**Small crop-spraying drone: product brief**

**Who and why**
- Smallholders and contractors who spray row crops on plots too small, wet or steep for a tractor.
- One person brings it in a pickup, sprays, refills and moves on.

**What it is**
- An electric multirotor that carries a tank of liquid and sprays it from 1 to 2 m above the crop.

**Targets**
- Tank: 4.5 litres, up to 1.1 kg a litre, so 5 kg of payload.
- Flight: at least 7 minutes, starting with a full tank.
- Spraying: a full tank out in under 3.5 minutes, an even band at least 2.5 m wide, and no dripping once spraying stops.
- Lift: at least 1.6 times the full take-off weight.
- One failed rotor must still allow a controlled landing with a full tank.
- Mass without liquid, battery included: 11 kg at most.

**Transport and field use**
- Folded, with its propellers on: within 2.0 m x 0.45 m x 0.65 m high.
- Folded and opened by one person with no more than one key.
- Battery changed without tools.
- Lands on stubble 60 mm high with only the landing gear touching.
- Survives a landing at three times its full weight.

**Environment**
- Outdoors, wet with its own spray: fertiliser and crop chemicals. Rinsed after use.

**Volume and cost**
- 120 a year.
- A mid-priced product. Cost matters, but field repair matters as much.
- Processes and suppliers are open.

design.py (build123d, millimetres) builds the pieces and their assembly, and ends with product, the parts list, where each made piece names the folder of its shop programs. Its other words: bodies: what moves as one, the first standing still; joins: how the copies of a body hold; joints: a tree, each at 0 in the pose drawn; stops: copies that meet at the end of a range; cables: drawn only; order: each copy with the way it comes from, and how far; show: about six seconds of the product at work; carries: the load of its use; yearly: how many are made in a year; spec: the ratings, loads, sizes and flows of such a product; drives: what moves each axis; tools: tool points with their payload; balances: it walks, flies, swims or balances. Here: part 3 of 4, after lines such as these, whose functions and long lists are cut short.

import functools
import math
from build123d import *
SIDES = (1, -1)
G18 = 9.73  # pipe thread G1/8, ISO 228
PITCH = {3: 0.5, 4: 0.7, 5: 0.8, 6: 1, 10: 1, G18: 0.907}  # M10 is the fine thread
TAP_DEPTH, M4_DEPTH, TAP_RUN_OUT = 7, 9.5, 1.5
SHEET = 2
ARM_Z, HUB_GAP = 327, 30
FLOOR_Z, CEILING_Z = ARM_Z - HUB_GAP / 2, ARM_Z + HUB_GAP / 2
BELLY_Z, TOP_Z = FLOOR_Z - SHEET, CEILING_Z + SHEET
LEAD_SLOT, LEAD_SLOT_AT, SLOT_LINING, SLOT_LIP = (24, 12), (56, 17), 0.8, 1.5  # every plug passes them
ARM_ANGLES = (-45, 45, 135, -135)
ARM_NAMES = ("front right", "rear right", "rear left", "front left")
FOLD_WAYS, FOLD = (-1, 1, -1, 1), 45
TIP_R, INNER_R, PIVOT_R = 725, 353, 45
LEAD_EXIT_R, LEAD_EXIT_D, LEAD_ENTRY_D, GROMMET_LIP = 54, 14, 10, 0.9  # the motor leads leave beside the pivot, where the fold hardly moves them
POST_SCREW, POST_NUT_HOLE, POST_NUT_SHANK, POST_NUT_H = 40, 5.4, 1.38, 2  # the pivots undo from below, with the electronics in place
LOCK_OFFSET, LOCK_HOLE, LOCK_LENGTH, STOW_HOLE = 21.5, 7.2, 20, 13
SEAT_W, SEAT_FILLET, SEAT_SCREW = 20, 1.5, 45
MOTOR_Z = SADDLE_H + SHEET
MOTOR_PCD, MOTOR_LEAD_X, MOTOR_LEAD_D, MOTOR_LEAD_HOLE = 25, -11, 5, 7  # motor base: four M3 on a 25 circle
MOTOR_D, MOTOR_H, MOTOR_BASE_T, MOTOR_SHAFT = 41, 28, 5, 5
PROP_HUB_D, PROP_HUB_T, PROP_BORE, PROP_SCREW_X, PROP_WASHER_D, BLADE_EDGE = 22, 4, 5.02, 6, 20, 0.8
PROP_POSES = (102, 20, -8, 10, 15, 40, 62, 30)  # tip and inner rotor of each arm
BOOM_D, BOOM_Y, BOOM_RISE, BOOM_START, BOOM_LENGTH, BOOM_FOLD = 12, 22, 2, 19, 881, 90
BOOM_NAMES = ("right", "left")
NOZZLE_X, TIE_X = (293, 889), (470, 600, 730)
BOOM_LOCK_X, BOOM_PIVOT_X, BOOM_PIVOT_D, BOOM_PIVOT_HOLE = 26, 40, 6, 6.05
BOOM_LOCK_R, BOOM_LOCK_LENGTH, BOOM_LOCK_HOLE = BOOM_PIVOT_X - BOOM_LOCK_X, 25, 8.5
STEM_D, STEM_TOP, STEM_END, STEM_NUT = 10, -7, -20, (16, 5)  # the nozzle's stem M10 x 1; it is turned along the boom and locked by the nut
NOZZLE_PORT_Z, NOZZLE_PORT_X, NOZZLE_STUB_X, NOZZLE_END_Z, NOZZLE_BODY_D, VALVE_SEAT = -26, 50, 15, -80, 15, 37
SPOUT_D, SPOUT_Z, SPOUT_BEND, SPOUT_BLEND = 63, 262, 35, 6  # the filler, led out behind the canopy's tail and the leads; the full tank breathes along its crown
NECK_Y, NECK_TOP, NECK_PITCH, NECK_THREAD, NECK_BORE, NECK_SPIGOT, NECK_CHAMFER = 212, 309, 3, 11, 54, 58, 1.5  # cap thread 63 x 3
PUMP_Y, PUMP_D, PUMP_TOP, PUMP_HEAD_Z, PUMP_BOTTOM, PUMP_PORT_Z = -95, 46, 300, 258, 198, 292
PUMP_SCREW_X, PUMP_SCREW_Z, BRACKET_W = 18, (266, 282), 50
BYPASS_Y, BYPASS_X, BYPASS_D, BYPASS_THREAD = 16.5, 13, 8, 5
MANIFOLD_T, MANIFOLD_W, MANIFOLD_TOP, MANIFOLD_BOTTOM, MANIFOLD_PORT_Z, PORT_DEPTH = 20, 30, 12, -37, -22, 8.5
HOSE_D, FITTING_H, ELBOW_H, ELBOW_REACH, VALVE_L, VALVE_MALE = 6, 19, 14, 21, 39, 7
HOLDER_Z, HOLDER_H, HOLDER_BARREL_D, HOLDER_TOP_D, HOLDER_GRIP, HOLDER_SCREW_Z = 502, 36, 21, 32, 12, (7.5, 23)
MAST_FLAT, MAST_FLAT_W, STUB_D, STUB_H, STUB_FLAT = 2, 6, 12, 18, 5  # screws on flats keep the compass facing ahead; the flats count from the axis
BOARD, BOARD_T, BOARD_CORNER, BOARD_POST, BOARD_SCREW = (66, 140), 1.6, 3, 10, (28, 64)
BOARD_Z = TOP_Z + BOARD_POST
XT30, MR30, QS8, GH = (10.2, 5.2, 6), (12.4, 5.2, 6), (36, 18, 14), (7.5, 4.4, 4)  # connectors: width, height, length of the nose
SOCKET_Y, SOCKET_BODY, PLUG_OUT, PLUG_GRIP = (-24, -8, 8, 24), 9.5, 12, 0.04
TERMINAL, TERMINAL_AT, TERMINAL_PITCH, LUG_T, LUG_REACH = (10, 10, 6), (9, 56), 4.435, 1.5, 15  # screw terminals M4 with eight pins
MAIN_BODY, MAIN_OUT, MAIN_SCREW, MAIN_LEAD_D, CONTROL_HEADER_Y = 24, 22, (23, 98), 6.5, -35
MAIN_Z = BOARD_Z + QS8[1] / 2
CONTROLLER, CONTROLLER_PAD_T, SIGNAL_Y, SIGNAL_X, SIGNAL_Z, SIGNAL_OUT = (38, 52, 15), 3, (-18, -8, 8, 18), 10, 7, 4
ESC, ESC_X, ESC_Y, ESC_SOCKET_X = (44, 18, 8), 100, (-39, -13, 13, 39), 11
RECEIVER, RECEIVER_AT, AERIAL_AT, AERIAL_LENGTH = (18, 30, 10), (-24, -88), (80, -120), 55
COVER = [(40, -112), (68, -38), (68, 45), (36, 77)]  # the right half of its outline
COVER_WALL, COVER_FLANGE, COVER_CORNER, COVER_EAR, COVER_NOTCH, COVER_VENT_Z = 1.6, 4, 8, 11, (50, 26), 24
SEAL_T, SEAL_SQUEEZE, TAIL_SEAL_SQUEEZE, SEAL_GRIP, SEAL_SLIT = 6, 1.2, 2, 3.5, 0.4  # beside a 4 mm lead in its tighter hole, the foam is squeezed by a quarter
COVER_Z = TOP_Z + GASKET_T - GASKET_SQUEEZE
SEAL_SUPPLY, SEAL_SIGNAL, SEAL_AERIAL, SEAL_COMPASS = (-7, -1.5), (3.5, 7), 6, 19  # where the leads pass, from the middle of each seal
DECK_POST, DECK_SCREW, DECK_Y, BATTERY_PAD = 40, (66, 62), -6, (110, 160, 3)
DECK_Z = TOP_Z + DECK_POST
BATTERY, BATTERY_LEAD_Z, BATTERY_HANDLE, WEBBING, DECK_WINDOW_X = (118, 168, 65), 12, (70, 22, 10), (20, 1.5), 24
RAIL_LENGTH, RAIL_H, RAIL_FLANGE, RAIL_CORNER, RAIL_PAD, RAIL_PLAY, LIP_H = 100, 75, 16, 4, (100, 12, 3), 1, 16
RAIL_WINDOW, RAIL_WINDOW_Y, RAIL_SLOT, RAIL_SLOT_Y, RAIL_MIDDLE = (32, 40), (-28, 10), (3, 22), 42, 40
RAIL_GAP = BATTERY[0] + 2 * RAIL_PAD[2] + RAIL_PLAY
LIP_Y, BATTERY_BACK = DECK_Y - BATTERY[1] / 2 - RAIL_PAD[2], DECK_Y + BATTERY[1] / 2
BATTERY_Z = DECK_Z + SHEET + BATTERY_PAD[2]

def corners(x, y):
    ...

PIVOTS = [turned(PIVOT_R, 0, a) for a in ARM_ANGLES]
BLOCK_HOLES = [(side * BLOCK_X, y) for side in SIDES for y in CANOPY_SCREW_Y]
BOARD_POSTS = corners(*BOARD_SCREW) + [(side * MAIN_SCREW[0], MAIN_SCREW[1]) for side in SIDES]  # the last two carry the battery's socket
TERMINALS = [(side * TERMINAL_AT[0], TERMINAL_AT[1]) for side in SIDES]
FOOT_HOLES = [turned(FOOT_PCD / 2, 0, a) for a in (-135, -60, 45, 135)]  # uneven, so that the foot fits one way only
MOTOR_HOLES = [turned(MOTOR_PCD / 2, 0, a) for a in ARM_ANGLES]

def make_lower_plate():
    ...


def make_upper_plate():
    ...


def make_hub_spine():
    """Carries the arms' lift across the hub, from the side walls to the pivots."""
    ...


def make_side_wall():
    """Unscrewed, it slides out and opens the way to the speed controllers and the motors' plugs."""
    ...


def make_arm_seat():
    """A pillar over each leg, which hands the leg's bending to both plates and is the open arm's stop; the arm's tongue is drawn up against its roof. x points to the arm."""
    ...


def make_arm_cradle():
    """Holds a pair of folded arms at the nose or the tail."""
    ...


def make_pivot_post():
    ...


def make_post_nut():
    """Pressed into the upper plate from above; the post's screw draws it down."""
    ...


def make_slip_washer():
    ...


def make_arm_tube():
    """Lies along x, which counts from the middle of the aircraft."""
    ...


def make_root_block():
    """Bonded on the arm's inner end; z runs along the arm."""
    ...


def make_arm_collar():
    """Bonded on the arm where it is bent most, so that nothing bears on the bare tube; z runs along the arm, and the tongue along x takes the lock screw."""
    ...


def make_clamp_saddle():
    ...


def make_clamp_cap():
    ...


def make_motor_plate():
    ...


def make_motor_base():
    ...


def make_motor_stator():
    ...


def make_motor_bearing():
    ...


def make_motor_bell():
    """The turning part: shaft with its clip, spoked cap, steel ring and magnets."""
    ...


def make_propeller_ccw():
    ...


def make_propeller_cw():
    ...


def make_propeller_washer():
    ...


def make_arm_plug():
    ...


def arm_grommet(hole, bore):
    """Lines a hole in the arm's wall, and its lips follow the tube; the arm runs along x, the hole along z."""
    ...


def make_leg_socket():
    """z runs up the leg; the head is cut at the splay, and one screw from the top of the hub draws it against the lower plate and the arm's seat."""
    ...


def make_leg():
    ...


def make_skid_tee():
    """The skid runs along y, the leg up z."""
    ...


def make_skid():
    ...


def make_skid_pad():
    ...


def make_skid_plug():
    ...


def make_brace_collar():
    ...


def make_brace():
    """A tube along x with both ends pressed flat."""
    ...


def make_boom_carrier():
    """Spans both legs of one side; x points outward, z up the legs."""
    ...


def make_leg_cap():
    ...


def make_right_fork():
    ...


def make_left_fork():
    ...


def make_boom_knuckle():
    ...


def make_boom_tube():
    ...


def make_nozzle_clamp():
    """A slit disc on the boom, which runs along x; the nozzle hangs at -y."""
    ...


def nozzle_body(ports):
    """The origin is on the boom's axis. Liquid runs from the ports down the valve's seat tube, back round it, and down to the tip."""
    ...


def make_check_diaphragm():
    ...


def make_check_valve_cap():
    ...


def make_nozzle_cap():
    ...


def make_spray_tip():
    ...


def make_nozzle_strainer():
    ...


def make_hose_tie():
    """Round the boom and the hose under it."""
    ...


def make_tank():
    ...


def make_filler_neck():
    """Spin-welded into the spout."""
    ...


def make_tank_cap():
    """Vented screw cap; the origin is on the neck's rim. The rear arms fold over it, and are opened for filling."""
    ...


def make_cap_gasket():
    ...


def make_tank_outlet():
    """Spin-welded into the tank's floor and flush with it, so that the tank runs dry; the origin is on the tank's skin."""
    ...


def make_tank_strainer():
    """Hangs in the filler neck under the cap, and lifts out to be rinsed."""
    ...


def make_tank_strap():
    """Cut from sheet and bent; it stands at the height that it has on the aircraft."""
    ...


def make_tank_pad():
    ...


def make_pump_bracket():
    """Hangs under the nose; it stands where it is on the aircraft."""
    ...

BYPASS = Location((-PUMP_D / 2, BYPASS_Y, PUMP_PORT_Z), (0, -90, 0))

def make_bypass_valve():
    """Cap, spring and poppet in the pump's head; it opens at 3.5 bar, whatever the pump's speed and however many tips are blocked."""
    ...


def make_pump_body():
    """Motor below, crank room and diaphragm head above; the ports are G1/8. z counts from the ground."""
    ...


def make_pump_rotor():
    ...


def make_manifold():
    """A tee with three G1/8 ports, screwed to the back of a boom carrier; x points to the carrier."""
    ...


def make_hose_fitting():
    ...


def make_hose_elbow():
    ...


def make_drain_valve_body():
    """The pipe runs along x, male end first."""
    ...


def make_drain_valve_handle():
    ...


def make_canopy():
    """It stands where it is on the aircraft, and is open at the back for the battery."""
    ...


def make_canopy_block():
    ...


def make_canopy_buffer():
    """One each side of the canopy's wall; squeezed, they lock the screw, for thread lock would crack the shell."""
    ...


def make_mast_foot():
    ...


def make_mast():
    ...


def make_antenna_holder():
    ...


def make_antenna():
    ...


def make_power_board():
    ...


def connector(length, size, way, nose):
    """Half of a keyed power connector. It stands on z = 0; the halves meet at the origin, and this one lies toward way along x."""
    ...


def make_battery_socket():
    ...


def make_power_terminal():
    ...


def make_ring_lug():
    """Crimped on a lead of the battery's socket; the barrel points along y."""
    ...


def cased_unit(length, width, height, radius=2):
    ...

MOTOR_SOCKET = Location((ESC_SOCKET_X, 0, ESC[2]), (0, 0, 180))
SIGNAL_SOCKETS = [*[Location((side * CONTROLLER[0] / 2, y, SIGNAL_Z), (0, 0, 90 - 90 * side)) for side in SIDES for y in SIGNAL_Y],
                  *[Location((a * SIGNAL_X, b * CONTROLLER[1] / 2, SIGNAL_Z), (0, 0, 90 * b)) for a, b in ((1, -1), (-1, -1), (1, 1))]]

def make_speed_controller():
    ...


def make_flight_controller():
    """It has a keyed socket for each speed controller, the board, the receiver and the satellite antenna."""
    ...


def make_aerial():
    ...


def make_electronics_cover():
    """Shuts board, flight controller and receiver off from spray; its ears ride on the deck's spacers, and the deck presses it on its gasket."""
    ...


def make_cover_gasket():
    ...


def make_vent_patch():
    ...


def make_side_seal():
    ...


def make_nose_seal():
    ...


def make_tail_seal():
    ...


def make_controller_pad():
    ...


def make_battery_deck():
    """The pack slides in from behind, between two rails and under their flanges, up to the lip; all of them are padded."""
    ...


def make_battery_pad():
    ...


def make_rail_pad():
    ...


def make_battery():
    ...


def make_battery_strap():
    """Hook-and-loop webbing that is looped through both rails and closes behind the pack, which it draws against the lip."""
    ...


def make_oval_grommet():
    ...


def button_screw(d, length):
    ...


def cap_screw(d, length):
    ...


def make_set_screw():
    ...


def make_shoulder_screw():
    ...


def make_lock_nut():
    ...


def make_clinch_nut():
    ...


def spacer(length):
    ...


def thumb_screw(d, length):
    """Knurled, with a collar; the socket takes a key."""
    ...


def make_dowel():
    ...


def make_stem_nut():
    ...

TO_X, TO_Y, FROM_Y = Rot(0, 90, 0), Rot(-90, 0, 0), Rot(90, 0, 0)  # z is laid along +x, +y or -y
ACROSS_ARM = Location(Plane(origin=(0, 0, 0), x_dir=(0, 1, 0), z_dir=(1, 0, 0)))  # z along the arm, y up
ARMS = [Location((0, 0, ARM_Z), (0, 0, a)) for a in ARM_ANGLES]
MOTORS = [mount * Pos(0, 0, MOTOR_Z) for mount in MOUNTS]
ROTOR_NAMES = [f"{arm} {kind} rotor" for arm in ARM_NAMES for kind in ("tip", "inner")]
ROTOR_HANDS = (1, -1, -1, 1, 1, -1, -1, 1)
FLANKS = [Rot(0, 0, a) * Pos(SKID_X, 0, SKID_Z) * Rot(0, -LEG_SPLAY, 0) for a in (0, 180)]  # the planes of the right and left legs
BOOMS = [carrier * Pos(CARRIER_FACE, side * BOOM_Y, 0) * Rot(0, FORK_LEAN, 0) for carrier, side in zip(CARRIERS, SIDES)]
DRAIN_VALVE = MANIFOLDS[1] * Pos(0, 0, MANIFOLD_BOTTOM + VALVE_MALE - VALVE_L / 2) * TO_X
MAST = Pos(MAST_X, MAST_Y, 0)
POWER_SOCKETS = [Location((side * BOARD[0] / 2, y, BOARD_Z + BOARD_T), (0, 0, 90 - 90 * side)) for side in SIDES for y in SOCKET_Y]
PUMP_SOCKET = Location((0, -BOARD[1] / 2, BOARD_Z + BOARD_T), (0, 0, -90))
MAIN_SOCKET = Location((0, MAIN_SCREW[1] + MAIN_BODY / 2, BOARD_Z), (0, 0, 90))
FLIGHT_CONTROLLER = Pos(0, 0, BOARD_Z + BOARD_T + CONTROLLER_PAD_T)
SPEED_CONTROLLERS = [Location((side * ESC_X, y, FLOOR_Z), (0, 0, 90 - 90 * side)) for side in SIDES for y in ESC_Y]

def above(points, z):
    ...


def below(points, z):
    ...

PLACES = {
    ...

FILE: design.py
    "Mast": [MAST * Pos(0, 0, TOP_Z)],
    "Antenna holder": [MAST * Pos(0, 0, HOLDER_Z)],
    "Holder screw, thread lock": [MAST * Pos(MAST_FLAT + 10, 0, HOLDER_Z + HOLDER_SCREW_Z[0]) * TO_X],
    "Antenna screw": [MAST * Pos(STUB_FLAT + 6, 0, HOLDER_Z + HOLDER_SCREW_Z[1]) * TO_X],
    "Satellite antenna": [MAST * Pos(0, 0, HOLDER_Z + HOLDER_H)],
    "Ceiling screw, thread lock": below(BLOCK_HOLES + corners(*DECK_SCREW), CEILING_Z),
    "Foot screw, thread lock": [MAST * place for place in below(FOOT_HOLES, CEILING_Z)],
    "Board spacer": above(BOARD_POSTS, TOP_Z),
    "Board screw, thread lock": below(BOARD_POSTS, CEILING_Z) + above(BOARD_POSTS[:4], BOARD_Z + BOARD_T) + above(BOARD_POSTS[4:], BOARD_Z + SHEET),
    "Power board": [Pos(0, 0, BOARD_Z)],
    "Power socket": POWER_SOCKETS,
    "Power plug": POWER_SOCKETS,
    "Pump socket": [PUMP_SOCKET],
    "Pump plug": [PUMP_SOCKET],
    "Power terminal": above(TERMINALS, BOARD_Z + BOARD_T),
    "Ring lug": above(TERMINALS, BOARD_Z + BOARD_T + TERMINAL[2]),
    "Terminal screw, thread lock": above(TERMINALS, BOARD_Z + BOARD_T + TERMINAL[2] + LUG_T),
    "Battery socket": [MAIN_SOCKET],
    "Battery plug": [MAIN_SOCKET],
    "Controller pad": [Pos(0, 0, BOARD_Z + BOARD_T)],
    "Flight controller": [FLIGHT_CONTROLLER],
    "Signal plug": [FLIGHT_CONTROLLER * socket for socket in SIGNAL_SOCKETS],
    "Speed controller": SPEED_CONTROLLERS,
    "Motor plug": [controller * MOTOR_SOCKET for controller in SPEED_CONTROLLERS],
    "Radio receiver": [Pos(*RECEIVER_AT, TOP_Z)],
    "Aerial": below([(side * AERIAL_AT[0], AERIAL_AT[1]) for side in SIDES], BELLY_Z),
    "Cover gasket": [Pos(0, 0, TOP_Z)],
    "Tail seal": [Pos(0, COVER[-1][1] + (SEAL_T - COVER_WALL) / 2, MAIN_Z) * FROM_Y],
    "Electronics cover": [Pos(0, 0, COVER_Z)],
    "Vent patch": [Pos(0, COVER[0][1], COVER_Z + COVER_VENT_Z) * FROM_Y],
    "Deck spacer": above(corners(*DECK_SCREW), TOP_Z),
    "Deck screw, thread lock": above(corners(*DECK_SCREW), DECK_Z + SHEET),
    "Battery deck": [Pos(0, 0, DECK_Z)],
    "Battery pad": [Pos(0, DECK_Y, DECK_Z + SHEET)],
    "Rail pad": [*[Rot(0, 0, a) * Pos(-out, 0, DECK_Z + LIP_H - RAIL_PAD[1] / 2) * ACROSS_ARM for a, out in ((180, RAIL_GAP / 2), (0, RAIL_GAP / 2), (90, -LIP_Y))],
                 *[Location((side * ((RAIL_GAP - RAIL_PAD[1]) / 2 - SHEET), 0, DECK_Z + RAIL_H - SHEET), (180, 0, 90)) for side in SIDES]],
    "Battery": [Pos(0, DECK_Y, BATTERY_Z)],
    "Battery strap": [Pos(0, 0, DECK_Z + RAIL_MIDDLE)],
}


def placed(name, piece):
    return [place * piece for place in PLACES[name]]


if __name__ == "__main__":
    assembly = Compound(children=[
        *placed("Lower plate", make_lower_plate()),  # Lower plate
        *placed("Upper plate", make_upper_plate()),  # Upper plate
        *placed("Hub spine", make_hub_spine()),  # Hub spine
        *placed("Side wall", make_side_wall()),  # Side wall
        *placed("Arm seat", make_arm_seat()),  # Arm seat
        *placed("Seat dowel", make_dowel()),  # Seat dowel
        *placed("Seat screw, thread lock", button_screw(6, SEAT_SCREW)),  # Seat screw, thread lock
        *placed("Arm cradle", make_arm_cradle()),  # Arm cradle
        *placed("Pivot post", make_pivot_post()),  # Pivot post
        *placed("Slip washer", make_slip_washer()),  # Slip washer
        *placed("Post screw, thread lock", button_screw(4, POST_SCREW)),  # Post screw, thread lock
        *placed("Post nut", make_post_nut()),  # Post nut
        *placed("Lower hub screw, thread lock", button_screw(3, 8)),  # Lower hub screw, thread lock
        *placed("Upper hub screw, thread lock", button_screw(3, 8)),  # Upper hub screw, thread lock
        *placed("Arm lock screw", thumb_screw(6, LOCK_LENGTH)),  # Arm lock screw
        *placed("Clinch nut", make_clinch_nut()),  # Clinch nut
        *placed("Oval grommet", make_oval_grommet()),  # Oval grommet
        *placed("Side seal", make_side_seal()),  # Side seal
        *placed("Nose seal", make_nose_seal()),  # Nose seal
        *placed("Arm tube", make_arm_tube()),  # Arm tube
        *placed("Root block", make_root_block()),  # Root block
        *placed("Arm collar", make_arm_collar()),  # Arm collar
        *placed("Arm plug", make_arm_plug()),  # Arm plug
        *placed("Motor lead grommet", arm_grommet(LEAD_ENTRY_D, 7)),  # Motor lead grommet
        *placed("Root grommet", arm_grommet(LEAD_EXIT_D, 12)),  # Root grommet
        *placed("Clamp saddle", make_clamp_saddle()),  # Clamp saddle
        *placed("Clamp cap", make_clamp_cap()),  # Clamp cap
        *placed("Clamp screw, thread lock", cap_screw(3, 16)),  # Clamp screw, thread lock
        *placed("Plate screw, thread lock", button_screw(3, 8)),  # Plate screw, thread lock
        *placed("Motor plate", make_motor_plate()),  # Motor plate
        *placed("Motor screw, thread lock", button_screw(3, 6)),  # Motor screw, thread lock
        *placed("Motor base", make_motor_base()),  # Motor base
        *placed("Motor stator", make_motor_stator()),  # Motor stator
        *placed("Motor bearing", make_motor_bearing()),  # Motor bearing
        *placed("Motor bell", make_motor_bell()),  # Motor bell
        *placed("Propeller CCW", make_propeller_ccw()),  # Propeller CCW
        *placed("Propeller CW", make_propeller_cw()),  # Propeller CW
        *placed("Propeller washer", make_propeller_washer()),  # Propeller washer
        *placed("Propeller screw, thread lock", button_screw(3, 10)),  # Propeller screw, thread lock
        *placed("Leg socket", make_leg_socket()),  # Leg socket
        *placed("Leg", make_leg()),  # Leg
        *placed("Skid tee", make_skid_tee()),  # Skid tee
        *placed("Leg bolt", cap_screw(3, 35)),  # Leg bolt
        *placed("Leg nut", make_lock_nut()),  # Leg nut
        *placed("Skid", make_skid()),  # Skid
        *placed("Skid bolt", cap_screw(3, 30)),  # Skid bolt
        *placed("Skid nut", make_lock_nut()),  # Skid nut
        *placed("Skid pad", make_skid_pad()),  # Skid pad
        *placed("Skid plug", make_skid_plug()),  # Skid plug
        *placed("Brace collar", make_brace_collar()),  # Brace collar
        *placed("Brace", make_brace()),  # Brace
        *placed("Brace screw, thread lock", cap_screw(3, 14)),  # Brace screw, thread lock
        *placed("Boom carrier", make_boom_carrier()),  # Boom carrier
        *placed("Leg cap", make_leg_cap()),  # Leg cap
        *placed("Leg cap screw, thread lock", cap_screw(3, 16)),  # Leg cap screw, thread lock
        *placed("Right fork", make_right_fork()),  # Right fork
        *placed("Left fork", make_left_fork()),  # Left fork
        *placed("Fork screw, thread lock", cap_screw(4, 14)),  # Fork screw, thread lock
        *placed("Boom pivot screw, thread lock", make_shoulder_screw()),  # Boom pivot screw, thread lock
        *placed("Boom lock screw", thumb_screw(4, BOOM_LOCK_LENGTH)),  # Boom lock screw
        *placed("Boom knuckle", make_boom_knuckle()),  # Boom knuckle
        *placed("Boom tube", make_boom_tube()),  # Boom tube
        *placed("Hose tie", make_hose_tie()),  # Hose tie
        *placed("Nozzle clamp", make_nozzle_clamp()),  # Nozzle clamp
        *placed("Nozzle clamp screw, thread lock", cap_screw(3, 16)),  # Nozzle clamp screw, thread lock
        *placed("Inner nozzle body", nozzle_body((1, -1))),  # Inner nozzle body
        *placed("End nozzle body", nozzle_body((-1,))),  # End nozzle body
        *placed("Stem nut", make_stem_nut()),  # Stem nut
        *placed("Check diaphragm", make_check_diaphragm()),  # Check diaphragm
        *placed("Check valve cap", make_check_valve_cap()),  # Check valve cap
        *placed("Nozzle strainer", make_nozzle_strainer()),  # Nozzle strainer
        *placed("Spray tip", make_spray_tip()),  # Spray tip
        *placed("Nozzle cap", make_nozzle_cap()),  # Nozzle cap
        *placed("Tank", make_tank()),  # Tank
        *placed("Filler neck", make_filler_neck()),  # Filler neck
        *placed("Tank cap", make_tank_cap()),  # Tank cap
        *placed("Cap gasket", make_cap_gasket()),  # Cap gasket
        *placed("Tank outlet", make_tank_outlet()),  # Tank outlet
        *placed("Tank strainer", make_tank_strainer()),  # Tank strainer
        *placed("Tank strap", make_tank_strap()),  # Tank strap
        *placed("Strap screw, thread lock", button_screw(3, 6)),  # Strap screw, thread lock
        *placed("Tank pad", make_tank_pad()),  # Tank pad
        *placed("Pump bracket", make_pump_bracket()),  # Pump bracket
        *placed("Bracket screw, thread lock", button_screw(3, 10)),  # Bracket screw, thread lock
        *placed("Pump body", make_pump_body()),  # Pump body
        *placed("Pump rotor", make_pump_rotor()),  # Pump rotor
        *placed("Bypass valve", make_bypass_valve()),  # Bypass valve
        *placed("Pump screw, thread lock", button_screw(3, 8)),  # Pump screw, thread lock
        *placed("Manifold", make_manifold()),  # Manifold
        *placed("Manifold screw", cap_screw(4, 14)),  # Manifold screw
        *placed("Hose fitting", make_hose_fitting()),  # Hose fitting
        *placed("Hose elbow", make_hose_elbow()),  # Hose elbow
        *placed("Drain valve body", make_drain_valve_body()),  # Drain valve body
        *placed("Drain valve handle", make_drain_valve_handle()),  # Drain valve handle
        *placed("Canopy", make_canopy()),  # Canopy
        *placed("Canopy block", make_canopy_block()),  # Canopy block
        *placed("Canopy buffer", make_canopy_buffer()),  # Canopy buffer
        *placed("Canopy screw", button_screw(3, 8)),  # Canopy screw
        *placed("Mast foot", make_mast_foot()),  # Mast foot
        *placed("Mast set screw, thread lock", make_set_screw()),  # Mast set screw, thread lock
        *placed("Mast", make_mast()),  # Mast
        *placed("Antenna holder", make_antenna_holder()),  # Antenna holder
        *placed("Holder screw, thread lock", cap_screw(3, 10)),  # Holder screw, thread lock
        *placed("Antenna screw", cap_screw(3, 6)),  # Antenna screw
        *placed("Satellite antenna", make_antenna()),  # Satellite antenna
        *placed("Ceiling screw, thread lock", button_screw(3, 8)),  # Ceiling screw, thread lock

        *placed("Foot screw, thread lock", button_screw(3, 6)),  # Foot screw, thread lock
        *placed("Board spacer", spacer(BOARD_POST)),  # Board spacer
        *placed("Board screw, thread lock", button_screw(3, 6)),  # Board screw, thread lock
        *placed("Power board", make_power_board()),  # Power board
        *placed("Power socket", connector(SOCKET_BODY, XT30, -1, True)),  # Power socket
        *placed("Power plug", connector(PLUG_OUT, XT30, 1, False)),  # Power plug
        *placed("Pump socket", connector(SOCKET_BODY, MR30, -1, True)),  # Pump socket
        *placed("Pump plug", connector(PLUG_OUT, MR30, 1, False)),  # Pump plug
        *placed("Power terminal", make_power_terminal()),  # Power terminal
        *placed("Ring lug", make_ring_lug()),  # Ring lug
        *placed("Terminal screw, thread lock", button_screw(4, 8)),  # Terminal screw, thread lock
        *placed("Battery socket", make_battery_socket()),  # Battery socket
        *placed("Battery plug", connector(MAIN_OUT, QS8, 1, True)),  # Battery plug
        *placed("Controller pad", make_controller_pad()),  # Controller pad
        *placed("Flight controller", make_flight_controller()),  # Flight controller
        *placed("Signal plug", connector(SIGNAL_OUT, GH, 1, True)),  # Signal plug
        *placed("Speed controller", make_speed_controller()),  # Speed controller
        *placed("Motor plug", connector(PLUG_OUT, MR30, 1, False)),  # Motor plug
        *placed("Radio receiver", cased_unit(*RECEIVER)),  # Radio receiver
        *placed("Aerial", make_aerial()),  # Aerial
        *placed("Cover gasket", make_cover_gasket()),  # Cover gasket
        *placed("Tail seal", make_tail_seal()),  # Tail seal
        *placed("Electronics cover", make_electronics_cover()),  # Electronics cover
        *placed("Vent patch", make_vent_patch()),  # Vent patch
        *placed("Deck spacer", spacer(DECK_POST)),  # Deck spacer
        *placed("Deck screw, thread lock", button_screw(3, 8)),  # Deck screw, thread lock
        *placed("Battery deck", make_battery_deck()),  # Battery deck
        *placed("Battery pad", make_battery_pad()),  # Battery pad
        *placed("Rail pad", make_rail_pad()),  # Rail pad
        *placed("Battery", make_battery()),  # Battery
        *placed("Battery strap", make_battery_strap()),  # Battery strap
    ])


# ---------------------------------------------------------------- the product

def copies(name, *numbers):
    return [f"{name}-{n}" for n in numbers or range(1, len(PLACES[name]) + 1)]


def share(k, of, *names):
    """The copies that belong to the k-th of several like assemblies."""
    return [copy for name in names for copy in copies(name)[k * len(PLACES[name]) // of:(k + 1) * len(PLACES[name]) // of]]


def place_of(copy):
    name, _, number = copy.rpartition("-")
    return PLACES[name][int(number) - 1]


def spot(place, *xyz):
    return [round(v, 3) + 0 for v in (place * Pos(*xyz)).position]


def heading(place, way=(0, 0, 1)):
    return [round(v, 5) + 0 for v in (place * Pos(*way)).position - place.position]


def put(what, way=(0, 0, 1), travel=40):
    """Steps that bring copies in along a direction of their own; those that come the same way go in together."""
    steps = {}
    for copy in copies(what) if isinstance(what, str) else what:
        steps.setdefault(tuple(heading(place_of(copy), way)), []).append(copy)
    return [{"put": together, "from": list(way), "travel": travel} for way, together in steps.items()]


def group(name, steps):
    return {"group": name, "steps": steps}


def bring(name, way, travel):
    return {"put": ["@" + name], "from": list(way), "travel": travel}


def pairs(first, second, how):
    """Joins each copy of one piece to the copy of the other that it belongs to."""
    a, b = copies(first), copies(second)
    return [[copy, b[k * len(b) // len(a)], how] for k, copy in enumerate(a)]


def lead(d, finish, *stops):
    """A cable or hose through stops (body, point, direction); where the direction is left off, it runs from the stop before to the next."""
    through = []
    for k, (body, point, *way) in enumerate(stops):
        way = Vector(way[0]) if way else Vector(stops[k + 1][1]) - Vector(stops[k - 1][1])
        through.append([body, list(point), [round(v, 4) + 0 for v in way.normalized()]])
    return {"d": d, "finish": finish, "through": through}


def on(body, place, point, way):
    return body, spot(place, *point), heading(place, way)


def made(name, material, finish, **more):
    return {name: {"folder": name.lower().replace(" ", "_"), "material": material, "finish": finish, **more}}


def bought(name, sold_as, material, finish, grams, **more):
    return {name: {"bought": sold_as, "material": material, "finish": finish, "grams": grams, **more}}


def thread(d, start, end, male=False, pitch=None):
    return {"male": male, "d": d, "pitch": pitch or PITCH[d], "from": list(start), "to": list(end)}


ALUMINIUM, HIGH_STRENGTH, BENT, BLACK, PLASTIC = "aluminium 6061-T6", "aluminium 7075-T6", "aluminium 5052-H32", "black anodised", "#1e1e20 plastic"
MOTOR = "brushless outrunner motor 3515, 220 KV, 44.4 V, 16 A, sensorless"
NOZZLE_SET = "spray nozzle with anti-drip valve, stem M10 x 1, 6 mm push-in ports, flat fan 110-01"
PUMP_UNIT = "sensorless brushless motor with diaphragm pump head, bypass valve and controller, 44.4 V 60 W, 3.5 bar, 3.5 l/min, IP67"
BALL_VALVE = "mini ball valve G1/8, stainless 316 with PTFE seats, male to female, T handle, 15 bar"
STANDARD_PARTS = {
    "ISO7380 M3x6": ("Motor screw, thread lock", "Strap screw, thread lock", "Foot screw, thread lock", "Board screw, thread lock"),
    "ISO7380 M3x8": ("Lower hub screw, thread lock", "Upper hub screw, thread lock", "Plate screw, thread lock", "Pump screw, thread lock",
                     "Ceiling screw, thread lock", "Deck screw, thread lock", "Canopy screw"),
    "ISO7380 M3x10": ("Propeller screw, thread lock", "Bracket screw, thread lock"),
    "ISO7380 M4x8": ("Terminal screw, thread lock",),
    "ISO7380 M4x40": ("Post screw, thread lock",),
    "ISO7380 M6x45": ("Seat screw, thread lock",),
    "ISO4762 M3x10": ("Holder screw, thread lock",),
    "ISO4762 M3x14": ("Brace screw, thread lock",),
    "ISO4762 M3x16": ("Clamp screw, thread lock", "Leg cap screw, thread lock", "Nozzle clamp screw, thread lock"),
    "ISO4762 M3x30": ("Skid bolt",),
    "ISO4762 M3x35": ("Leg bolt",),
    "ISO4762 M4x14": ("Fork screw, thread lock", "Manifold screw"),
    "ISO4026 M3x4": ("Mast set screw, thread lock",),
    "ISO10511 M3": ("Leg nut", "Skid nut"),
    "ISO4035 M10x1": ("Stem nut",),
    "ISO2338 3x14": ("Seat dowel",),
    "CLINCH M3": ("Clinch nut",)}
STEM_THREAD = [thread(STEM_D, (0, 0, STEM_TOP), (0, 0, STEM_END), True)]
PORT_THREAD = [thread(G18, (0, 0, 0), (0, 0, -6), True)]  # sealed by the fitting's own O-ring; the drain valve goes in with PTFE tape

PIECES = {
    **{name: {"bought": size, "finish": "stainless steel"} for size, names in STANDARD_PARTS.items() for name in names},
    **{k: v for name in ("Lower plate", "Upper plate", "Hub spine", "Side wall", "Motor plate", "Propeller washer", "Arm tube", "Leg", "Skid",
                         "Arm seat", "Arm cradle", "Root block", "Arm collar", "Clamp saddle", "Clamp cap", "Leg socket", "Brace collar", "Boom carrier", "Leg cap", "Right fork",
                         "Left fork", "Boom knuckle", "Nozzle clamp", "Canopy block", "Mast foot", "Antenna holder") for k, v in made(name, ALUMINIUM, BLACK).items()},
    **made("Boom tube", HIGH_STRENGTH, BLACK),
    **made("Mast", HIGH_STRENGTH, BLACK),
    **made("Battery deck", BENT, BLACK),
    **made("Brace", BENT, BLACK),
    **made("Tank strap", BENT, BLACK),
    **made("Pump bracket", BENT, BLACK),
    **made("Pivot post", "stainless steel 303", "stainless steel"),
    **made("Slip washer", "acetal (POM)", "white plastic"),
    **made("Skid tee", "PA12", "#4a4a4e plastic"),
    **made("Electronics cover", "PA12", PLASTIC),
    **made("Skid pad", "foam", "#303033 foam"),
    **made("Tank", "HDPE", "#e6d3b4 plastic"),
    **made("Filler neck", "HDPE", "#e6d3b4 plastic"),
    **made("Tank outlet", "HDPE", "#e6d3b4 plastic"),
    **made("Cap gasket", "rubber EPDM", "black rubber"),
    **made("Tank pad", "foam", "black foam"),
    **made("Battery pad", "foam", "black foam"),
    **made("Rail pad", "foam", "black foam"),
    **made("Controller pad", "foam", "black foam"),
    **made("Cover gasket", "foam", "black foam"),
    **made("Side seal", "foam", "black foam"),
    **made("Nose seal", "foam", "black foam"),
    **made("Tail seal", "foam", "black foam"),
    **made("Manifold", "acetal (POM)", PLASTIC),
    **made("Canopy", "ASA", "white plastic"),
    **made("Power board", "FR4", "black"),
    **bought("Motor base", MOTOR, "aluminium", BLACK, 20, threads=[thread(3, (x, y, 0), (x, y, MOTOR_BASE_T)) for x, y in MOTOR_HOLES]),
    **bought("Motor stator", MOTOR, "copper on silicon steel", "copper", 72),
    **bought("Motor bearing", MOTOR, "bearing steel", "steel", 2),
    **bought("Motor bell", MOTOR, "aluminium and steel", "#2c2c30 paint", 50,
             threads=[thread(3, (side * PROP_SCREW_X, 0, MOTOR_H), (side * PROP_SCREW_X, 0, MOTOR_H - 5)) for side in SIDES]),
    **bought("Propeller CCW", "carbon propeller 15 x 5.5, anticlockwise, balanced, bore 5", "carbon fibre laminate", PLASTIC, 26),
    **bought("Propeller CW", "carbon propeller 15 x 5.5, clockwise, balanced, bore 5", "carbon fibre laminate", PLASTIC, 26),
    **bought("Arm lock screw", "knurled thumb screw M6 x 20, with collar, head 24 x 15, hexagon socket, nylon locking patch", "stainless steel 303", "blackened steel", 28,
             threads=[thread(6, (0, 0, 0), (0, 0, -LOCK_LENGTH), True)]),
    **bought("Boom lock screw", "knurled thumb screw M4 x 25, with collar, head 16 x 9.5, hexagon socket, nylon locking patch", "stainless steel 303", "blackened steel", 10,
             threads=[thread(4, (0, 0, 0), (0, 0, -BOOM_LOCK_LENGTH), True)]),
    **bought("Boom pivot screw, thread lock", "shoulder screw 6 x 20, M5, ISO 7379, stainless", "stainless steel 304", "stainless steel", 8, threads=[thread(5, (0, 0, 0), (0, 0, -9.5), True)]),
    **bought("Antenna screw", "cap screw M3 x 6, ISO 4762, stainless, nylon locking patch", "stainless steel 304", "stainless steel", 0.7,
             threads=[thread(3, (0, 0, 0), (0, 0, -6), True)]),  # a liquid thread lock would crack the antenna's case
    **bought("Arm plug", "tube end plug for tube dia. 25 x 1-2.5", "LDPE", PLASTIC, 3, flexible=True),
    **bought("Skid plug", "domed rubber end plug for tube dia. 16", "rubber", "black rubber", 8),
    **bought("Post nut", "self-clinching nut M4 for 2 mm sheet, stainless", "stainless steel 303", "stainless steel", 0.7,
             threads=[thread(4, (0, 0, -POST_NUT_SHANK), (0, 0, POST_NUT_H))]),
    **bought("Oval grommet", "oval rubber grommet for a 24 x 12 slot, 2 mm panel", "rubber", "black rubber", 0.8, flexible=True),
    **bought("Canopy buffer", "self-adhesive rubber washer 3.2 x 9 x 1", "rubber EPDM", "black rubber", 0.1),
    **bought("Motor lead grommet", "rubber grommet for a 10 mm hole, 10 x 7, 1 mm panel", "rubber", "black rubber", 0.2, flexible=True),
    **bought("Root grommet", "rubber grommet for a 14 mm hole, 14 x 12, 1 mm panel", "rubber", "black rubber", 0.3, flexible=True),
    **bought("Hose tie", "cable tie 2.5 x 100, nylon, 80 N", "PA6", PLASTIC, 0.3, flexible=True),
    **bought("Inner nozzle body", NOZZLE_SET, "acetal (POM)", PLASTIC, 22, threads=STEM_THREAD),
    **bought("End nozzle body", NOZZLE_SET, "acetal (POM)", PLASTIC, 19, threads=STEM_THREAD),
    **bought("Check diaphragm", NOZZLE_SET, "rubber FKM", "black rubber", 1),
    **bought("Check valve cap", NOZZLE_SET, "PP", PLASTIC, 4),
    **bought("Nozzle strainer", NOZZLE_SET, "stainless steel 316", "stainless steel", 1),
    **bought("Spray tip", NOZZLE_SET, "acetal (POM)", PLASTIC, 1),
    **bought("Nozzle cap", NOZZLE_SET, "PP", "#0f7a55 plastic", 5),
    **bought("Tank cap", "vented screw cap 63 x 3", "PP", PLASTIC, 12, threads=[thread(SPOUT_D, (0, 0, 1.6), (0, 0, -NECK_THREAD), pitch=NECK_PITCH)]),
    **bought("Tank strainer", "basket strainer 53 x 33 with rim, 50 mesh", "PP", "white plastic", 6),
    **bought("Pump body", PUMP_UNIT, "PA6-GF30", PLASTIC, 300, threads=[
        thread(BYPASS_D, spot(BYPASS, 0, 0, 0), spot(BYPASS, 0, 0, -BYPASS_THREAD - 2), pitch=1),
        *[thread(G18, (side * PUMP_D / 2, 0, PUMP_PORT_Z), (side * (PUMP_D / 2 - PORT_DEPTH), 0, PUMP_PORT_Z)) for side in SIDES],
        *[thread(3, (side * PUMP_SCREW_X, -PUMP_D / 2, z), (side * PUMP_SCREW_X, TAP_DEPTH + 1 - PUMP_D / 2, z)) for side in SIDES for z in PUMP_SCREW_Z]]),
    **bought("Pump rotor", PUMP_UNIT, "stainless steel 420", "steel", 90),
    **bought("Bypass valve", PUMP_UNIT, "stainless steel 316", "stainless steel", 5, threads=[thread(BYPASS_D, (0, 0, 0), (0, 0, -BYPASS_THREAD), True, 1)]),
    **bought("Hose fitting", "push-in fitting G1/8, 6 mm tube, straight, 10 bar", "PP", PLASTIC, 4, threads=PORT_THREAD),
    **bought("Hose elbow", "push-in elbow G1/8, 6 mm tube, swivelling, 10 bar", "PP", PLASTIC, 6, threads=PORT_THREAD),
    **bought("Drain valve body", BALL_VALVE, "stainless steel 316", "stainless steel", 42, threads=[
        thread(G18, (-VALVE_L / 2, 0, 0), (VALVE_MALE - VALVE_L / 2, 0, 0), True), thread(G18, (VALVE_L / 2, 0, 0), (VALVE_L / 2 - 7.5, 0, 0))]),
    **bought("Drain valve handle", BALL_VALVE, "stainless steel 316", "black paint", 12),
    **bought("Board spacer", "aluminium round spacer M3 x 10, threaded, outside 6", "aluminium", "aluminium", 0.6, threads=[thread(3, (0, 0, 0), (0, 0, BOARD_POST))]),
    **bought("Deck spacer", "aluminium round spacer M3 x 40, threaded, outside 6", "aluminium", BLACK, 2.4, threads=[thread(3, (0, 0, 0), (0, 0, DECK_POST))]),
    **bought("Power socket", "XT30PW-F board socket, 30 A", "PA6", "yellow plastic", 1.5),
    **bought("Power plug", "XT30U-M plug, 30 A", "PA6", "yellow plastic", 1.2),
    **bought("Pump socket", "MR30PW-FB board socket, 3 poles, 15 A", "PA6", "yellow plastic", 2),
    **bought("Pump plug", "MR30-M plug, 3 poles, 15 A", "PA6", "yellow plastic", 1.6),
    **bought("Motor plug", "MR30-FB plug, 3 poles, 15 A, 30 A peak", "PA6", "yellow plastic", 1.6),
    **bought("Signal plug", "JST GH plug, keyed and latching, 1 A", "PA6", "white plastic", 0.2),
    **bought("Power terminal", "board screw terminal M4, 10 x 10, eight pins, 85 A, 160 A peak", "brass", "tin", 5, threads=[thread(4, (0, 0, 0), (0, 0, TERMINAL[2]))]),
    **bought("Ring lug", "tubular cable lug 10 mm2, M4", "copper", "tin", 3),
    **bought("Battery socket", "QS8-S socket with mounting ears, 110 A, 180 A peak", "PA6", PLASTIC, 24),
    **bought("Battery plug", "QS8-S anti-spark plug, 110 A, 180 A peak", "PA6", PLASTIC, 22),
    **bought("Speed controller", "potted speed controller for a sensorless brushless motor, 12S, 30 A, with MR30 motor socket", "aluminium", BLACK, 24),
    **bought("Flight controller", "flight controller with inertial sensor and barometer, 5 V 2 W", "aluminium", "dark grey paint", 55),
    **bought("Radio receiver", "radio receiver 2.4 GHz, 5 V 0.3 W", "ABS", PLASTIC, 10),
    **bought("Aerial", "stick-on dipole aerial 2.4 GHz with coaxial lead", "ABS", PLASTIC, 3),
    **bought("Vent patch", "self-adhesive membrane vent on a polyester ring, 12 across", "PET", "white plastic", 0.1),
    **bought("Satellite antenna", "satellite receiver with compass, 5 V 0.5 W", "ASA", "white plastic", 30),
    **bought("Battery", "lithium polymer battery 12S, 44.4 V 10 Ah, 25 C, with handle, 150 A fuse, protection board and thermistor", "lithium polymer", "#18181a plastic", 2550),
    **bought("Battery strap", "hook-and-loop battery strap 20 x 300", "fabric", "black fabric", 5, flexible=True),
}

ARM_BODIES = [f"{name} arm" for name in ARM_NAMES]
BOOM_BODIES = [f"{name} boom" for name in BOOM_NAMES]
ROTOR_PROPS = [f"Propeller {'CCW' if hand > 0 else 'CW'}-{ROTOR_HANDS[:k + 1].count(hand)}" for k, hand in enumerate(ROTOR_HANDS)]
NOZZLE_PARTS = ("Check diaphragm", "Check valve cap", "Nozzle strainer", "Spray tip", "Nozzle cap")
FORKS = ("Right fork-1", "Left fork-1")

BODIES = {
    "frame": ["Lower plate-1"],
    **{arm: share(k, 4, "Arm tube", "Root block", "Arm collar", "Arm plug", "Motor lead grommet", "Root grommet", "Clamp saddle", "Clamp cap", "Clamp screw, thread lock",
                  "Motor plate", "Plate screw, thread lock", "Motor screw, thread lock", "Motor base", "Motor stator", "Motor bearing")
       for k, arm in enumerate(ARM_BODIES)},
    **{rotor: [ROTOR_PROPS[k], *share(k, 8, "Motor bell", "Propeller washer", "Propeller screw, thread lock")] for k, rotor in enumerate(ROTOR_NAMES)},
    **{boom: share(k, 2, "Boom knuckle", "Boom tube", "Hose tie", "Nozzle clamp", "Nozzle clamp screw, thread lock", "Inner nozzle body", "End nozzle body", "Stem nut", *NOZZLE_PARTS)
       for k, boom in enumerate(BOOM_BODIES)},
    **{f"{arm} lock": share(k, 4, "Arm lock screw") for k, arm in enumerate(ARM_BODIES)},
    **{f"{boom} lock": share(k, 2, "Boom lock screw") for k, boom in enumerate(BOOM_BODIES)},
    "pump shaft": ["Pump rotor-1"],
    "drain valve": ["Drain valve handle-1"],
}

# The blades are laid along their arms before the arms fold; the inner ones stand a little off, to pass the filler
STOWED = {rotor: (ARM_ANGLES[k // 2] + 8 * FOLD_WAYS[k // 2] * (k % 2) - PROP_POSES[k] + 90) % 180 - 90 for k, rotor in enumerate(ROTOR_NAMES)}
ARM_UNLOCK, BOOM_UNLOCK = [360 * (22 if y > 0 else 155) for _, y in PIVOTS], 360 * 37
# A lock screw draws each open arm's tongue against its seat, at 2.5 N m by key; in its second hole it holds the arm folded. A boom's lock screw clamps it open, or in its second hole folded
JOINTS = [
    *[{"name": f"{arm} fold", "type": "hinge", "on": "frame", "moves": arm, "at": [*PIVOTS[k], ARM_Z], "axis": [0, 0, FOLD_WAYS[k]], "range": [0, FOLD],
       "after": {f"{arm} lock": ARM_UNLOCK[k], **STOWED}, "holds_by": [f"Arm lock screw-{k + 1}", f"Arm collar-{k + 1}"]} for k, arm in enumerate(ARM_BODIES)],
    *[{"name": f"{arm} lock", "type": "screw", "on": arm, "moves": f"{arm} lock", "at": spot(lock, 0, 0, 0), "axis": [0, 0, 1], "pitch": PITCH[6], "range": [0, out],
       "comes_out": True} for arm, lock, out in zip(ARM_BODIES, PLACES["Arm lock screw"], ARM_UNLOCK)],
    *[{"name": rotor, "type": "hinge", "on": ARM_BODIES[k // 2], "moves": rotor, "at": spot(MOTORS[k], 0, 0, MOTOR_H), "axis": [0, 0, 1]} for k, rotor in enumerate(ROTOR_NAMES)],
    *[{"name": f"{boom} lock", "type": "screw", "on": "frame", "moves": f"{boom} lock", "at": spot(lock, 0, 0, 0), "axis": heading(lock), "pitch": PITCH[4], "range": [0, BOOM_UNLOCK],
       "comes_out": True} for boom, lock in zip(BOOM_BODIES, PLACES["Boom lock screw"])],
    *[{"name": f"{boom} fold", "type": "hinge", "on": "frame", "moves": boom, "at": spot(BOOMS[k], BOOM_PIVOT_X, 0, 0), "axis": heading(BOOMS[k], (0, 0, SIDES[k])),
       "range": [0, BOOM_FOLD], "after": {f"{boom} lock": BOOM_UNLOCK}, "holds_by": [f"Boom lock screw-{k + 1}", f"Boom knuckle-{k + 1}"]} for k, boom in enumerate(BOOM_BODIES)],
    {"name": "pump shaft", "type": "hinge", "on": "frame", "moves": "pump shaft", "at": [0, PUMP_Y, PUMP_HEAD_Z], "axis": [0, 0, 1]},
    {"name": "drain valve", "type": "hinge", "on": "frame", "moves": "drain valve", "at": spot(DRAIN_VALVE, 0, 0, 0), "axis": heading(DRAIN_VALVE), "range": [0, 90],
     "holds_by": ["Drain valve handle-1", "Drain valve body-1"]},
]

JOINS = [
    *pairs("Root block", "Arm tube", "glue"), *pairs("Arm collar", "Arm tube", "glue"), *pairs("Arm plug", "Arm tube", "press"),
    *pairs("Clamp saddle", "Arm tube", "clamp"), *pairs("Clamp cap", "Arm tube", "clamp"),
    *pairs("Motor lead grommet", "Arm tube", "snap"), *pairs("Root grommet", "Arm tube", "snap"),
    *pairs("Clinch nut", "Lower plate", "press"), *pairs("Post nut", "Upper plate", "press"), *pairs("Seat dowel", "Arm seat", "press"), *pairs("Oval grommet", "Lower plate", "snap"),
    *pairs("Side seal", "Upper plate", "press"), *pairs("Nose seal", "Upper plate", "press"), *pairs("Cover gasket", "Upper plate", "glue"), *pairs("Tail seal", "Cover gasket", "glue"),
    *pairs("Vent patch", "Electronics cover", "glue"), *pairs("Aerial", "Lower plate", "glue"),
    *pairs("Leg", "Leg socket", "glue"), *pairs("Skid tee", "Skid", "glue"), *pairs("Skid pad", "Skid", "glue"), *pairs("Skid plug", "Skid", "press"),
    ["Brace collar-1", "Leg-2", "clamp"], ["Brace collar-2", "Leg-3", "clamp"], *pairs("Leg cap", "Leg", "clamp"), *pairs("Leg", "Boom carrier", "clamp"),
    *pairs("Boom knuckle", "Boom tube", "glue"), *pairs("Nozzle clamp", "Boom tube", "clamp"), *pairs("Hose tie", "Boom tube", "tie"),
    ["Tank outlet-1", "Tank-1", "weld"], ["Filler neck-1", "Tank-1", "weld"], *pairs("Tank pad", "Lower plate", "glue"),
    *[[buffer, block, "glue"] for buffer, block in zip(copies("Canopy buffer"), copies("Canopy block"))],
    # The plugs hold by their sprung contacts, the controllers and the receiver by adhesive tape, and the strap by hook and loop
    *[join for name in ("Power", "Pump") for join in pairs(f"{name} socket", "Power board", "solder") + pairs(f"{name} plug", f"{name} socket", "press")],
    *pairs("Power terminal", "Power board", "solder"), *pairs("Battery plug", "Battery socket", "press"),
    *pairs("Motor plug", "Speed controller", "press"), *pairs("Signal plug", "Flight controller", "press"),
    ["Controller pad-1", "Power board-1", "glue"], ["Flight controller-1", "Controller pad-1", "glue"], *pairs("Speed controller", "Lower plate", "glue"),
    ["Radio receiver-1", "Upper plate-1", "glue"], ["Battery pad-1", "Battery deck-1", "glue"], *pairs("Rail pad", "Battery deck", "glue"),
    *pairs("Battery strap", "Battery", "tie"), *pairs("Battery strap", "Battery deck", "tie"),
]

UPWARD, DOWNWARD = (0, 0, 1), (0, 0, -1)


def motor_steps(k):
    return group(f"motor {k + 1}", [{"put": share(k, 8, "Motor base", "Motor stator", "Motor bearing", "Motor bell")},
                                    *put(share(k, 8, "Motor plate"), DOWNWARD), *put(share(k, 8, "Motor screw, thread lock"))])


def arm_steps(k):
    return group(ARM_BODIES[k], [
        {"put": share(k, 4, "Arm tube")}, *put(share(k, 4, "Arm collar"), (0, 0, FOLD_WAYS[k]), 110), *put(share(k, 4, "Root block"), DOWNWARD), *put(share(k, 4, "Arm plug")),
        *put(share(k, 4, "Motor lead grommet", "Root grommet"), travel=15),
        *put(share(k, 4, "Clamp cap"), (0, -1, 0)), *put(share(k, 4, "Clamp saddle"), (0, 1, 0)), *put(share(k, 4, "Clamp screw, thread lock")),
        bring(f"motor {2 * k + 1}", UPWARD, 40), bring(f"motor {2 * k + 2}", DOWNWARD, 40), *put(share(k, 4, "Plate screw, thread lock"), travel=60)])


def gear_steps(k):
    tees, pads = share(k, 2, "Skid tee"), share(k, 2, "Skid pad")
    return group(f"{BOOM_NAMES[k]} gear", [
        {"put": share(k, 2, "Skid")}, *put(tees[:1], (0, 1, 0), 150), *put(tees[1:], (0, -1, 0), 150), *put(share(k, 2, "Skid bolt")), *put(share(k, 2, "Skid nut"), travel=15),
        *put(pads, travel=110), *put(share(k, 2, "Skid plug")), *put(share(k, 2, "Leg")), *put(share(k + 2, 4, "Leg bolt")), *put(share(k + 2, 4, "Leg nut"), travel=15),
        *put(share(k, 2, "Brace collar"), (0, 0, SIDES[k]), 180)])


def nozzle_steps(k):
    body = share(k // 2, 2, "Inner nozzle body", "End nozzle body")[k % 2]
    return group(f"nozzle {k + 1}", [{"put": [body, *share(k, 4, *NOZZLE_PARTS)]}, *put(share(k, 4, "Stem nut"), travel=20)])


def boom_steps(k):
    return group(BOOM_BODIES[k], [
        {"put": share(k, 2, "Boom tube")}, *put(share(k, 2, "Boom knuckle"), (-1, 0, 0)),
        *[step for clamp in share(k, 2, "Nozzle clamp") for step in put([clamp], (1, 0, 0), 640)], *put(share(k, 2, "Nozzle clamp screw, thread lock")),
        *[bring(f"nozzle {2 * k + j}", heading(BOOMS[k], DOWNWARD), 30) for j in (1, 2)], {"put": share(k, 2, "Hose tie"), "in_place": "tied"}])


ORDER = [
    *[motor_steps(k) for k in range(8)], *[arm_steps(k) for k in range(4)], *[gear_steps(k) for k in range(2)],
    *[nozzle_steps(k) for k in range(4)], *[boom_steps(k) for k in range(2)],
    *[group(f"seat {k + 1}", [{"put": share(k, 4, "Arm seat")}, *put(share(k, 4, "Seat dowel"), DOWNWARD, 15)]) for k in range(4)],
    *[group(f"{name} carrier", [{"put": share(k, 2, "Boom carrier")}, *put(FORKS[k:k + 1], (1, 0, 0)), *put(share(k, 2, "Fork screw, thread lock"))]) for k, name in enumerate(BOOM_NAMES)],
    group("right manifold", [{"put": ["Manifold-1"]}, *put(["Hose fitting-1", "Hose fitting-2", "Hose elbow-3"])]),
    group("left manifold", [{"put": ["Manifold-2"]}, *put(copies("Hose fitting", 3, 4)),
                            {"put": ["Drain valve body-1", "Drain valve handle-1"], "from": heading(DRAIN_VALVE, (1, 0, 0)), "travel": 30}, *put(["Hose fitting-5"])]),
    group("pump", [{"put": ["Pump body-1", "Pump rotor-1", "Bypass valve-1"]}, *put(["Hose fitting-6", "Hose elbow-2"]), *put("Pump bracket", (0, -1, 0)), *put("Pump screw, thread lock")]),
    group("tank", [{"put": ["Tank-1"]}, *put("Tank outlet", DOWNWARD), *put(["Hose elbow-1"]), *put("Filler neck"), *put("Tank strainer", travel=50), *put("Cap gasket"), *put("Tank cap")]),
    group("upper plate", [{"put": ["Upper plate-1"]}, *put("Post nut"), *put("Cover gasket"), *put("Canopy block"), *put(share(0, 2, "Canopy buffer"), travel=5), *put("Deck spacer"), *put("Ceiling screw, thread lock"),
                          *put("Board spacer"), *put(share(0, 2, "Board screw, thread lock")), *put("Mast foot"), *put("Foot screw, thread lock")]),
    group("board", [{"put": ["Power board-1"]}, *put("Power socket"), *put("Pump socket"), *put("Power terminal"), *put("Controller pad"), *put("Flight controller")]),
    group("cover", [{"put": ["Electronics cover-1"]}, *put("Vent patch", travel=5)]),
    group("mast", [{"put": ["Mast-1"]}, *put("Antenna holder"), *put("Holder screw, thread lock"), *put("Satellite antenna"), *put("Antenna screw")]),
    {"put": ["Lower plate-1"]}, *put("Clinch nut"), *put("Oval grommet"),
    *put("Pivot post"), *put(share(0, 2, "Slip washer")), *put("Speed controller"),
    *[bring(arm, UPWARD, 120) for arm in ARM_BODIES], *put(share(1, 2, "Slip washer")), *put("Motor plug", (1, 0, 0), 10),
    *[bring(f"seat {k + 1}", UPWARD, 40) for k in range(4)], *put("Arm cradle", (0, 1, 0)), *put("Hub spine", (0, 1, 0)), *put("Side wall", DOWNWARD), *put("Lower hub screw, thread lock"),
    bring("pump", DOWNWARD, 40), *put("Bracket screw, thread lock"),
    bring("upper plate", UPWARD, 60), *put("Upper hub screw, thread lock"), *put("Post screw, thread lock", travel=50),
    *[{"put": [socket], "from": [0, 0, -1], "travel": 30} for socket in copies("Leg socket")], *put("Seat screw, thread lock", travel=50), *put("Arm lock screw"),
    *[bring(f"{name} gear", heading(flank, DOWNWARD), 60) for name, flank in zip(BOOM_NAMES, FLANKS)], *put(share(0, 2, "Leg bolt")), *put(share(0, 2, "Leg nut"), travel=15),
    *[{"put": [f"@{name} carrier"], "path": [heading(flank, (-70, 0, 0)), [0, 0, -260]]} for name, flank in zip(BOOM_NAMES, FLANKS)],
    *put("Leg cap", (0, -1, 0)), *put("Leg cap screw, thread lock"),
    *put("Tank pad", DOWNWARD), bring("tank", DOWNWARD, 200), *put("Tank strap", DOWNWARD, 200), *put("Strap screw, thread lock"), *put("Brace", (0, -1, 0)), *put("Brace screw, thread lock"),
    *[bring(f"{name} manifold", DOWNWARD, 120) for name in BOOM_NAMES], *put("Manifold screw"),
    *[bring(boom, heading(place, (1, 0, 0)), 60) for boom, place in zip(BOOM_BODIES, BOOMS)], *put("Boom pivot screw, thread lock"), *put("Boom lock screw"),
    bring("board", UPWARD, 60), *put("Battery socket"), *put(share(1, 2, "Board screw, thread lock")), *put("Ring lug"), *put("Terminal screw, thread lock"),
    *put("Power plug", (1, 0, 0), 12), *put("Pump plug", (1, 0, 0), 12), *put("Signal plug", (1, 0, 0), 6), *put("Radio receiver"), *put("Aerial"),
    *put("Side seal", travel=10), *put("Nose seal", travel=10), *put("Tail seal"), bring("cover", UPWARD, 50),
    *put("Battery deck"), *put("Deck screw, thread lock"), *put("Battery pad"), *put("Rail pad", travel=10),
    *put("Canopy", travel=150), *put(share(1, 2, "Canopy buffer"), travel=5), *put("Canopy screw"), bring("mast", UPWARD, 40), *put("Mast set screw, thread lock"),
    *[step for k, prop in enumerate(ROTOR_PROPS) for step in put([prop], DOWNWARD if k % 2 else UPWARD, 20)], *put("Propeller washer", travel=20), *put("Propeller screw, thread lock", travel=20),
    *put("Battery", (0, 1, 0), 280), {"put": copies("Battery strap"), "in_place": "tied"}, *put("Battery plug", (1, 0, 0)),
]

WIRE, SIGNAL, HOSE = "black rubber", "white plastic", "#e2381f plastic"
PLUG_Z, CONTROLLER_Z = BOARD_Z + BOARD_T + XT30[1] / 2, FLIGHT_CONTROLLER.position.Z + SIGNAL_Z + GH[1] / 2


def motor_lead(k, inner):
    """Three phases in one sleeve: from the motor into the tube, out beside the pivot, and in a slack bow to the plug on the speed controller."""
    arm, body, side, level = ARMS[k], ARM_BODIES[k], -FOLD_WAYS[k], -1 if inner else 1
    x, lane = (INNER_R if inner else TIP_R) + MOTOR_LEAD_X, level * (MOTOR_LEAD_D / 2 + 0.1)
    sx, sy = (math.copysign(1, v) for v in PIVOTS[k])
    run = [] if inner else [on(body, arm, (INNER_R + 40, 0, 7), (-1, 0, 0)), on(body, arm, (INNER_R - 20, -side * 5, 7), (-1, 0, 0))]
    bow = [((57, 20, 331), (1, -0.8, 1.6)), ((72, 13, 338), (1, -0.3, -0.1))] if inner else [((66, 24, 334), (1, 0.2, 0.2)), ((83, 33, 329), (1, 1, -1.2))]
    plug = (sx * (ESC_X + ESC_SOCKET_X - PLUG_OUT), sy * ESC_Y[2 if inner else 3], FLOOR_Z + ESC[2] + MR30[1] / 2)
    return lead(MOTOR_LEAD_D, WIRE, on(body, arm, (x, 0, level * MOTOR_Z), (0, 0, -level)), on(body, arm, (x, 0, level * 12), (0, 0, -level)),
                on(body, arm, (x - 16, side * 2, -level * 4), (-1, 0, 0)), *run,
                on(body, arm, (LEAD_EXIT_R + 17, -side * 5, lane), (-1, 0, 0)), on(body, arm, (LEAD_EXIT_R, side * 12, lane), (0, side, 0)),
                *[("frame", (sx * px, sy * py, pz), (sx * dx, sy * dy, dz)) for (px, py, pz), (dx, dy, dz) in bow], ("frame", plug, (sx, 0, 0)))


def controller_leads(side, k):
    """Supply and signal of one speed controller, down through a seal in the upper plate."""
    sy, outer = math.copysign(1, ESC_Y[k]), k in (0, 3)
    plug, esc, slot = BOARD[0] / 2 + PLUG_OUT, ESC_X - ESC[0] / 2, LEAD_SLOT_AT[0]
    supply_y, signal_y = (sy * (LEAD_SLOT_AT[1] + holes[outer]) for holes in (SEAL_SUPPLY, SEAL_SIGNAL))
    return [lead(4, WIRE, ("frame", (side * plug, SOCKET_Y[k], PLUG_Z), (side, 0, 0)), ("frame", (side * slot, supply_y, COVER_Z), DOWNWARD),
                 ("frame", (side * slot, supply_y, 332), DOWNWARD), *[("frame", (side * 61, sy * 25, FLOOR_Z + 4), (side * 0.4, sy, -0.2))] * outer,
                 ("frame", (side * esc, ESC_Y[k] - 3 * sy, FLOOR_Z + 4), (side, 0, 0))),
            lead(1.5, SIGNAL, ("frame", (side * (CONTROLLER[0] / 2 + SIGNAL_OUT), SIGNAL_Y[k], CONTROLLER_Z), (side, 0, 0)),
                 ("frame", (side * plug, signal_y, CONTROLLER_Z - 2), (side, 0, -0.2)), ("frame", (side * slot, signal_y, COVER_Z), DOWNWARD),
                 ("frame", (side * slot, signal_y, CEILING_Z - SHEET), DOWNWARD),
                 ("frame", (side * 66, sy * (34 if outer else 19), 330), (side * 0.5, sy * 0.5 * outer, -1)), ("frame", (side * esc, ESC_Y[k] + 4 * sy, FLOOR_Z + 5), (side, 0, 0)))]


def aerial_lead(side):
    """From the receiver down beside the pump's lead, and under the lower plate to an aerial that hangs clear of the metal."""
    x = side * SEAL_AERIAL
    return lead(1.5, WIRE, ("frame", (RECEIVER_AT[0], PUMP_Y - 4 * side, TOP_Z + RECEIVER[2]), UPWARD), ("frame", (x - 8, PUMP_Y - 3 - 3 * side, 364 + 3 * side), (1, 0, 0)),
                ("frame", (x, PUMP_Y, COVER_Z + 4), DOWNWARD), ("frame", (x, PUMP_Y, BELLY_Z), DOWNWARD), ("frame", (x + side * 7, PUMP_Y, BELLY_Z - 6), (side, 0, 0)),
                ("frame", (side * 66, PUMP_Y, BELLY_Z - 2), (side, 0, 0)), ("frame", (side * AERIAL_AT[0], AERIAL_AT[1] + 6, BELLY_Z - 2), (0, -1, 0)))


def port(copy, leaving):
    """Where a hose leaves or enters a push-in fitting."""
    at, way = ((ELBOW_REACH, 0, ELBOW_H), (1, 0, 0)) if "elbow" in copy else ((0, 0, FITTING_H), UPWARD)
    return on("frame", place_of(copy), at, [v if leaving else -v for v in way])


def boom_hoses(k, feed, *slack):
    """From a manifold past the hinge to the inner nozzle, and on under the boom to the end nozzle."""
    body, boom, outward, under = BOOM_BODIES[k], BOOMS[k], (1, 0, 0), -(BOOM_D + HOSE_D) / 2 - 0.2
    return [lead(HOSE_D, HOSE, port(feed, True), *slack, on(body, boom, (NOZZLE_X[0] - NOZZLE_PORT_X, 0, NOZZLE_PORT_Z), outward)),
            lead(HOSE_D, HOSE, on(body, boom, (NOZZLE_X[0] + NOZZLE_PORT_X, 0, NOZZLE_PORT_Z), outward), *[on(body, boom, (x, 0, under), outward) for x in TIE_X],
                 on(body, boom, (NOZZLE_X[1] - NOZZLE_PORT_X, 0, NOZZLE_PORT_Z), outward))]


# Main rail: the battery, 44.4 V (50.4 V full), 54 A in hover when full and 130 A at peak, through its own fuse, two 8 AWG leads, the QS8 plug and two lugs to the power board.
#   The plug is the main switch; the transmitter's disarm switch stops all drives, and there is no stop button on the aircraft.
#   Eight XT30 outlets, 16 A peak each, feed the speed controllers; they limit their own current, and have no fuse that could stop a rotor in flight.
#   Each drives one motor by three 18 AWG phases inside the arm: a keyed MR30 plug behind the side wall, and three staggered 3.5 bullets at the motor, which pass the grommets.
#   There are no brakes or encoders.
#   The MR30 outlet, fused at 3 A, feeds the pump's own controller with 1.4 A and carries its speed signal.
# 5 V rail: the converter on the power board, 1 A, feeds the flight controller, and through it, by sleeved leads with supply, return and data, the receiver with its two aerials and the satellite antenna.
#   The flight controller sends one pulse signal to each speed controller and one to the pump, and reads the battery's voltage from the board.
CABLES = [
    *[motor_lead(k, inner) for k in range(4) for inner in (False, True)],
    *[cable for side in SIDES for k in range(4) for cable in controller_leads(side, k)],
    *[lead(MAIN_LEAD_D, WIRE, ("frame", (x, BATTERY_BACK, BATTERY_Z + BATTERY_LEAD_Z), (0, 1, 0)), ("frame", (x, 132, MAIN_Z + 42), (0, 1, 0)), ("frame", (x, 153, MAIN_Z + 21), DOWNWARD),
           ("frame", (x, MAIN_SOCKET.position.Y + MAIN_OUT, MAIN_Z), (0, -1, 0))) for x, _ in TERMINALS],
    *[lead(MAIN_LEAD_D, WIRE, ("frame", (x, MAIN_SOCKET.position.Y - MAIN_BODY, MAIN_Z), (0, -1, 0)), ("frame", (x, y + LUG_REACH, MAIN_Z), (0, -1, 0))) for x, y in TERMINALS],
    lead(4, WIRE, on("frame", PUMP_SOCKET, (PLUG_OUT, 0, MR30[1] / 2), (1, 0, 0)), ("frame", (0, PUMP_Y, COVER_Z), DOWNWARD), ("frame", (0, PUMP_Y, PUMP_TOP), DOWNWARD)),
    lead(2.5, WIRE, on("frame", PLACES["Signal plug"][8], (SIGNAL_OUT, 0, GH[1] / 2), (1, 0, 0)), ("frame", (SIGNAL_X + 1, -48, 371), (-0.6, -1, 0.6)), ("frame", (1, -44, 377), (-0.4, 1, 0)),
         ("frame", (0, CONTROL_HEADER_Y, BOARD_Z + BOARD_T + 7), DOWNWARD)),
    lead(3, SIGNAL, on("frame", PLACES["Signal plug"][9], (SIGNAL_OUT, 0, GH[1] / 2), (1, 0, 0)), ("frame", (-19, -66, 370), (-0.3, -1, 0)),
         ("frame", (RECEIVER_AT[0], RECEIVER_AT[1] + 8, TOP_Z + RECEIVER[2]), DOWNWARD)),
    *[aerial_lead(side) for side in SIDES],
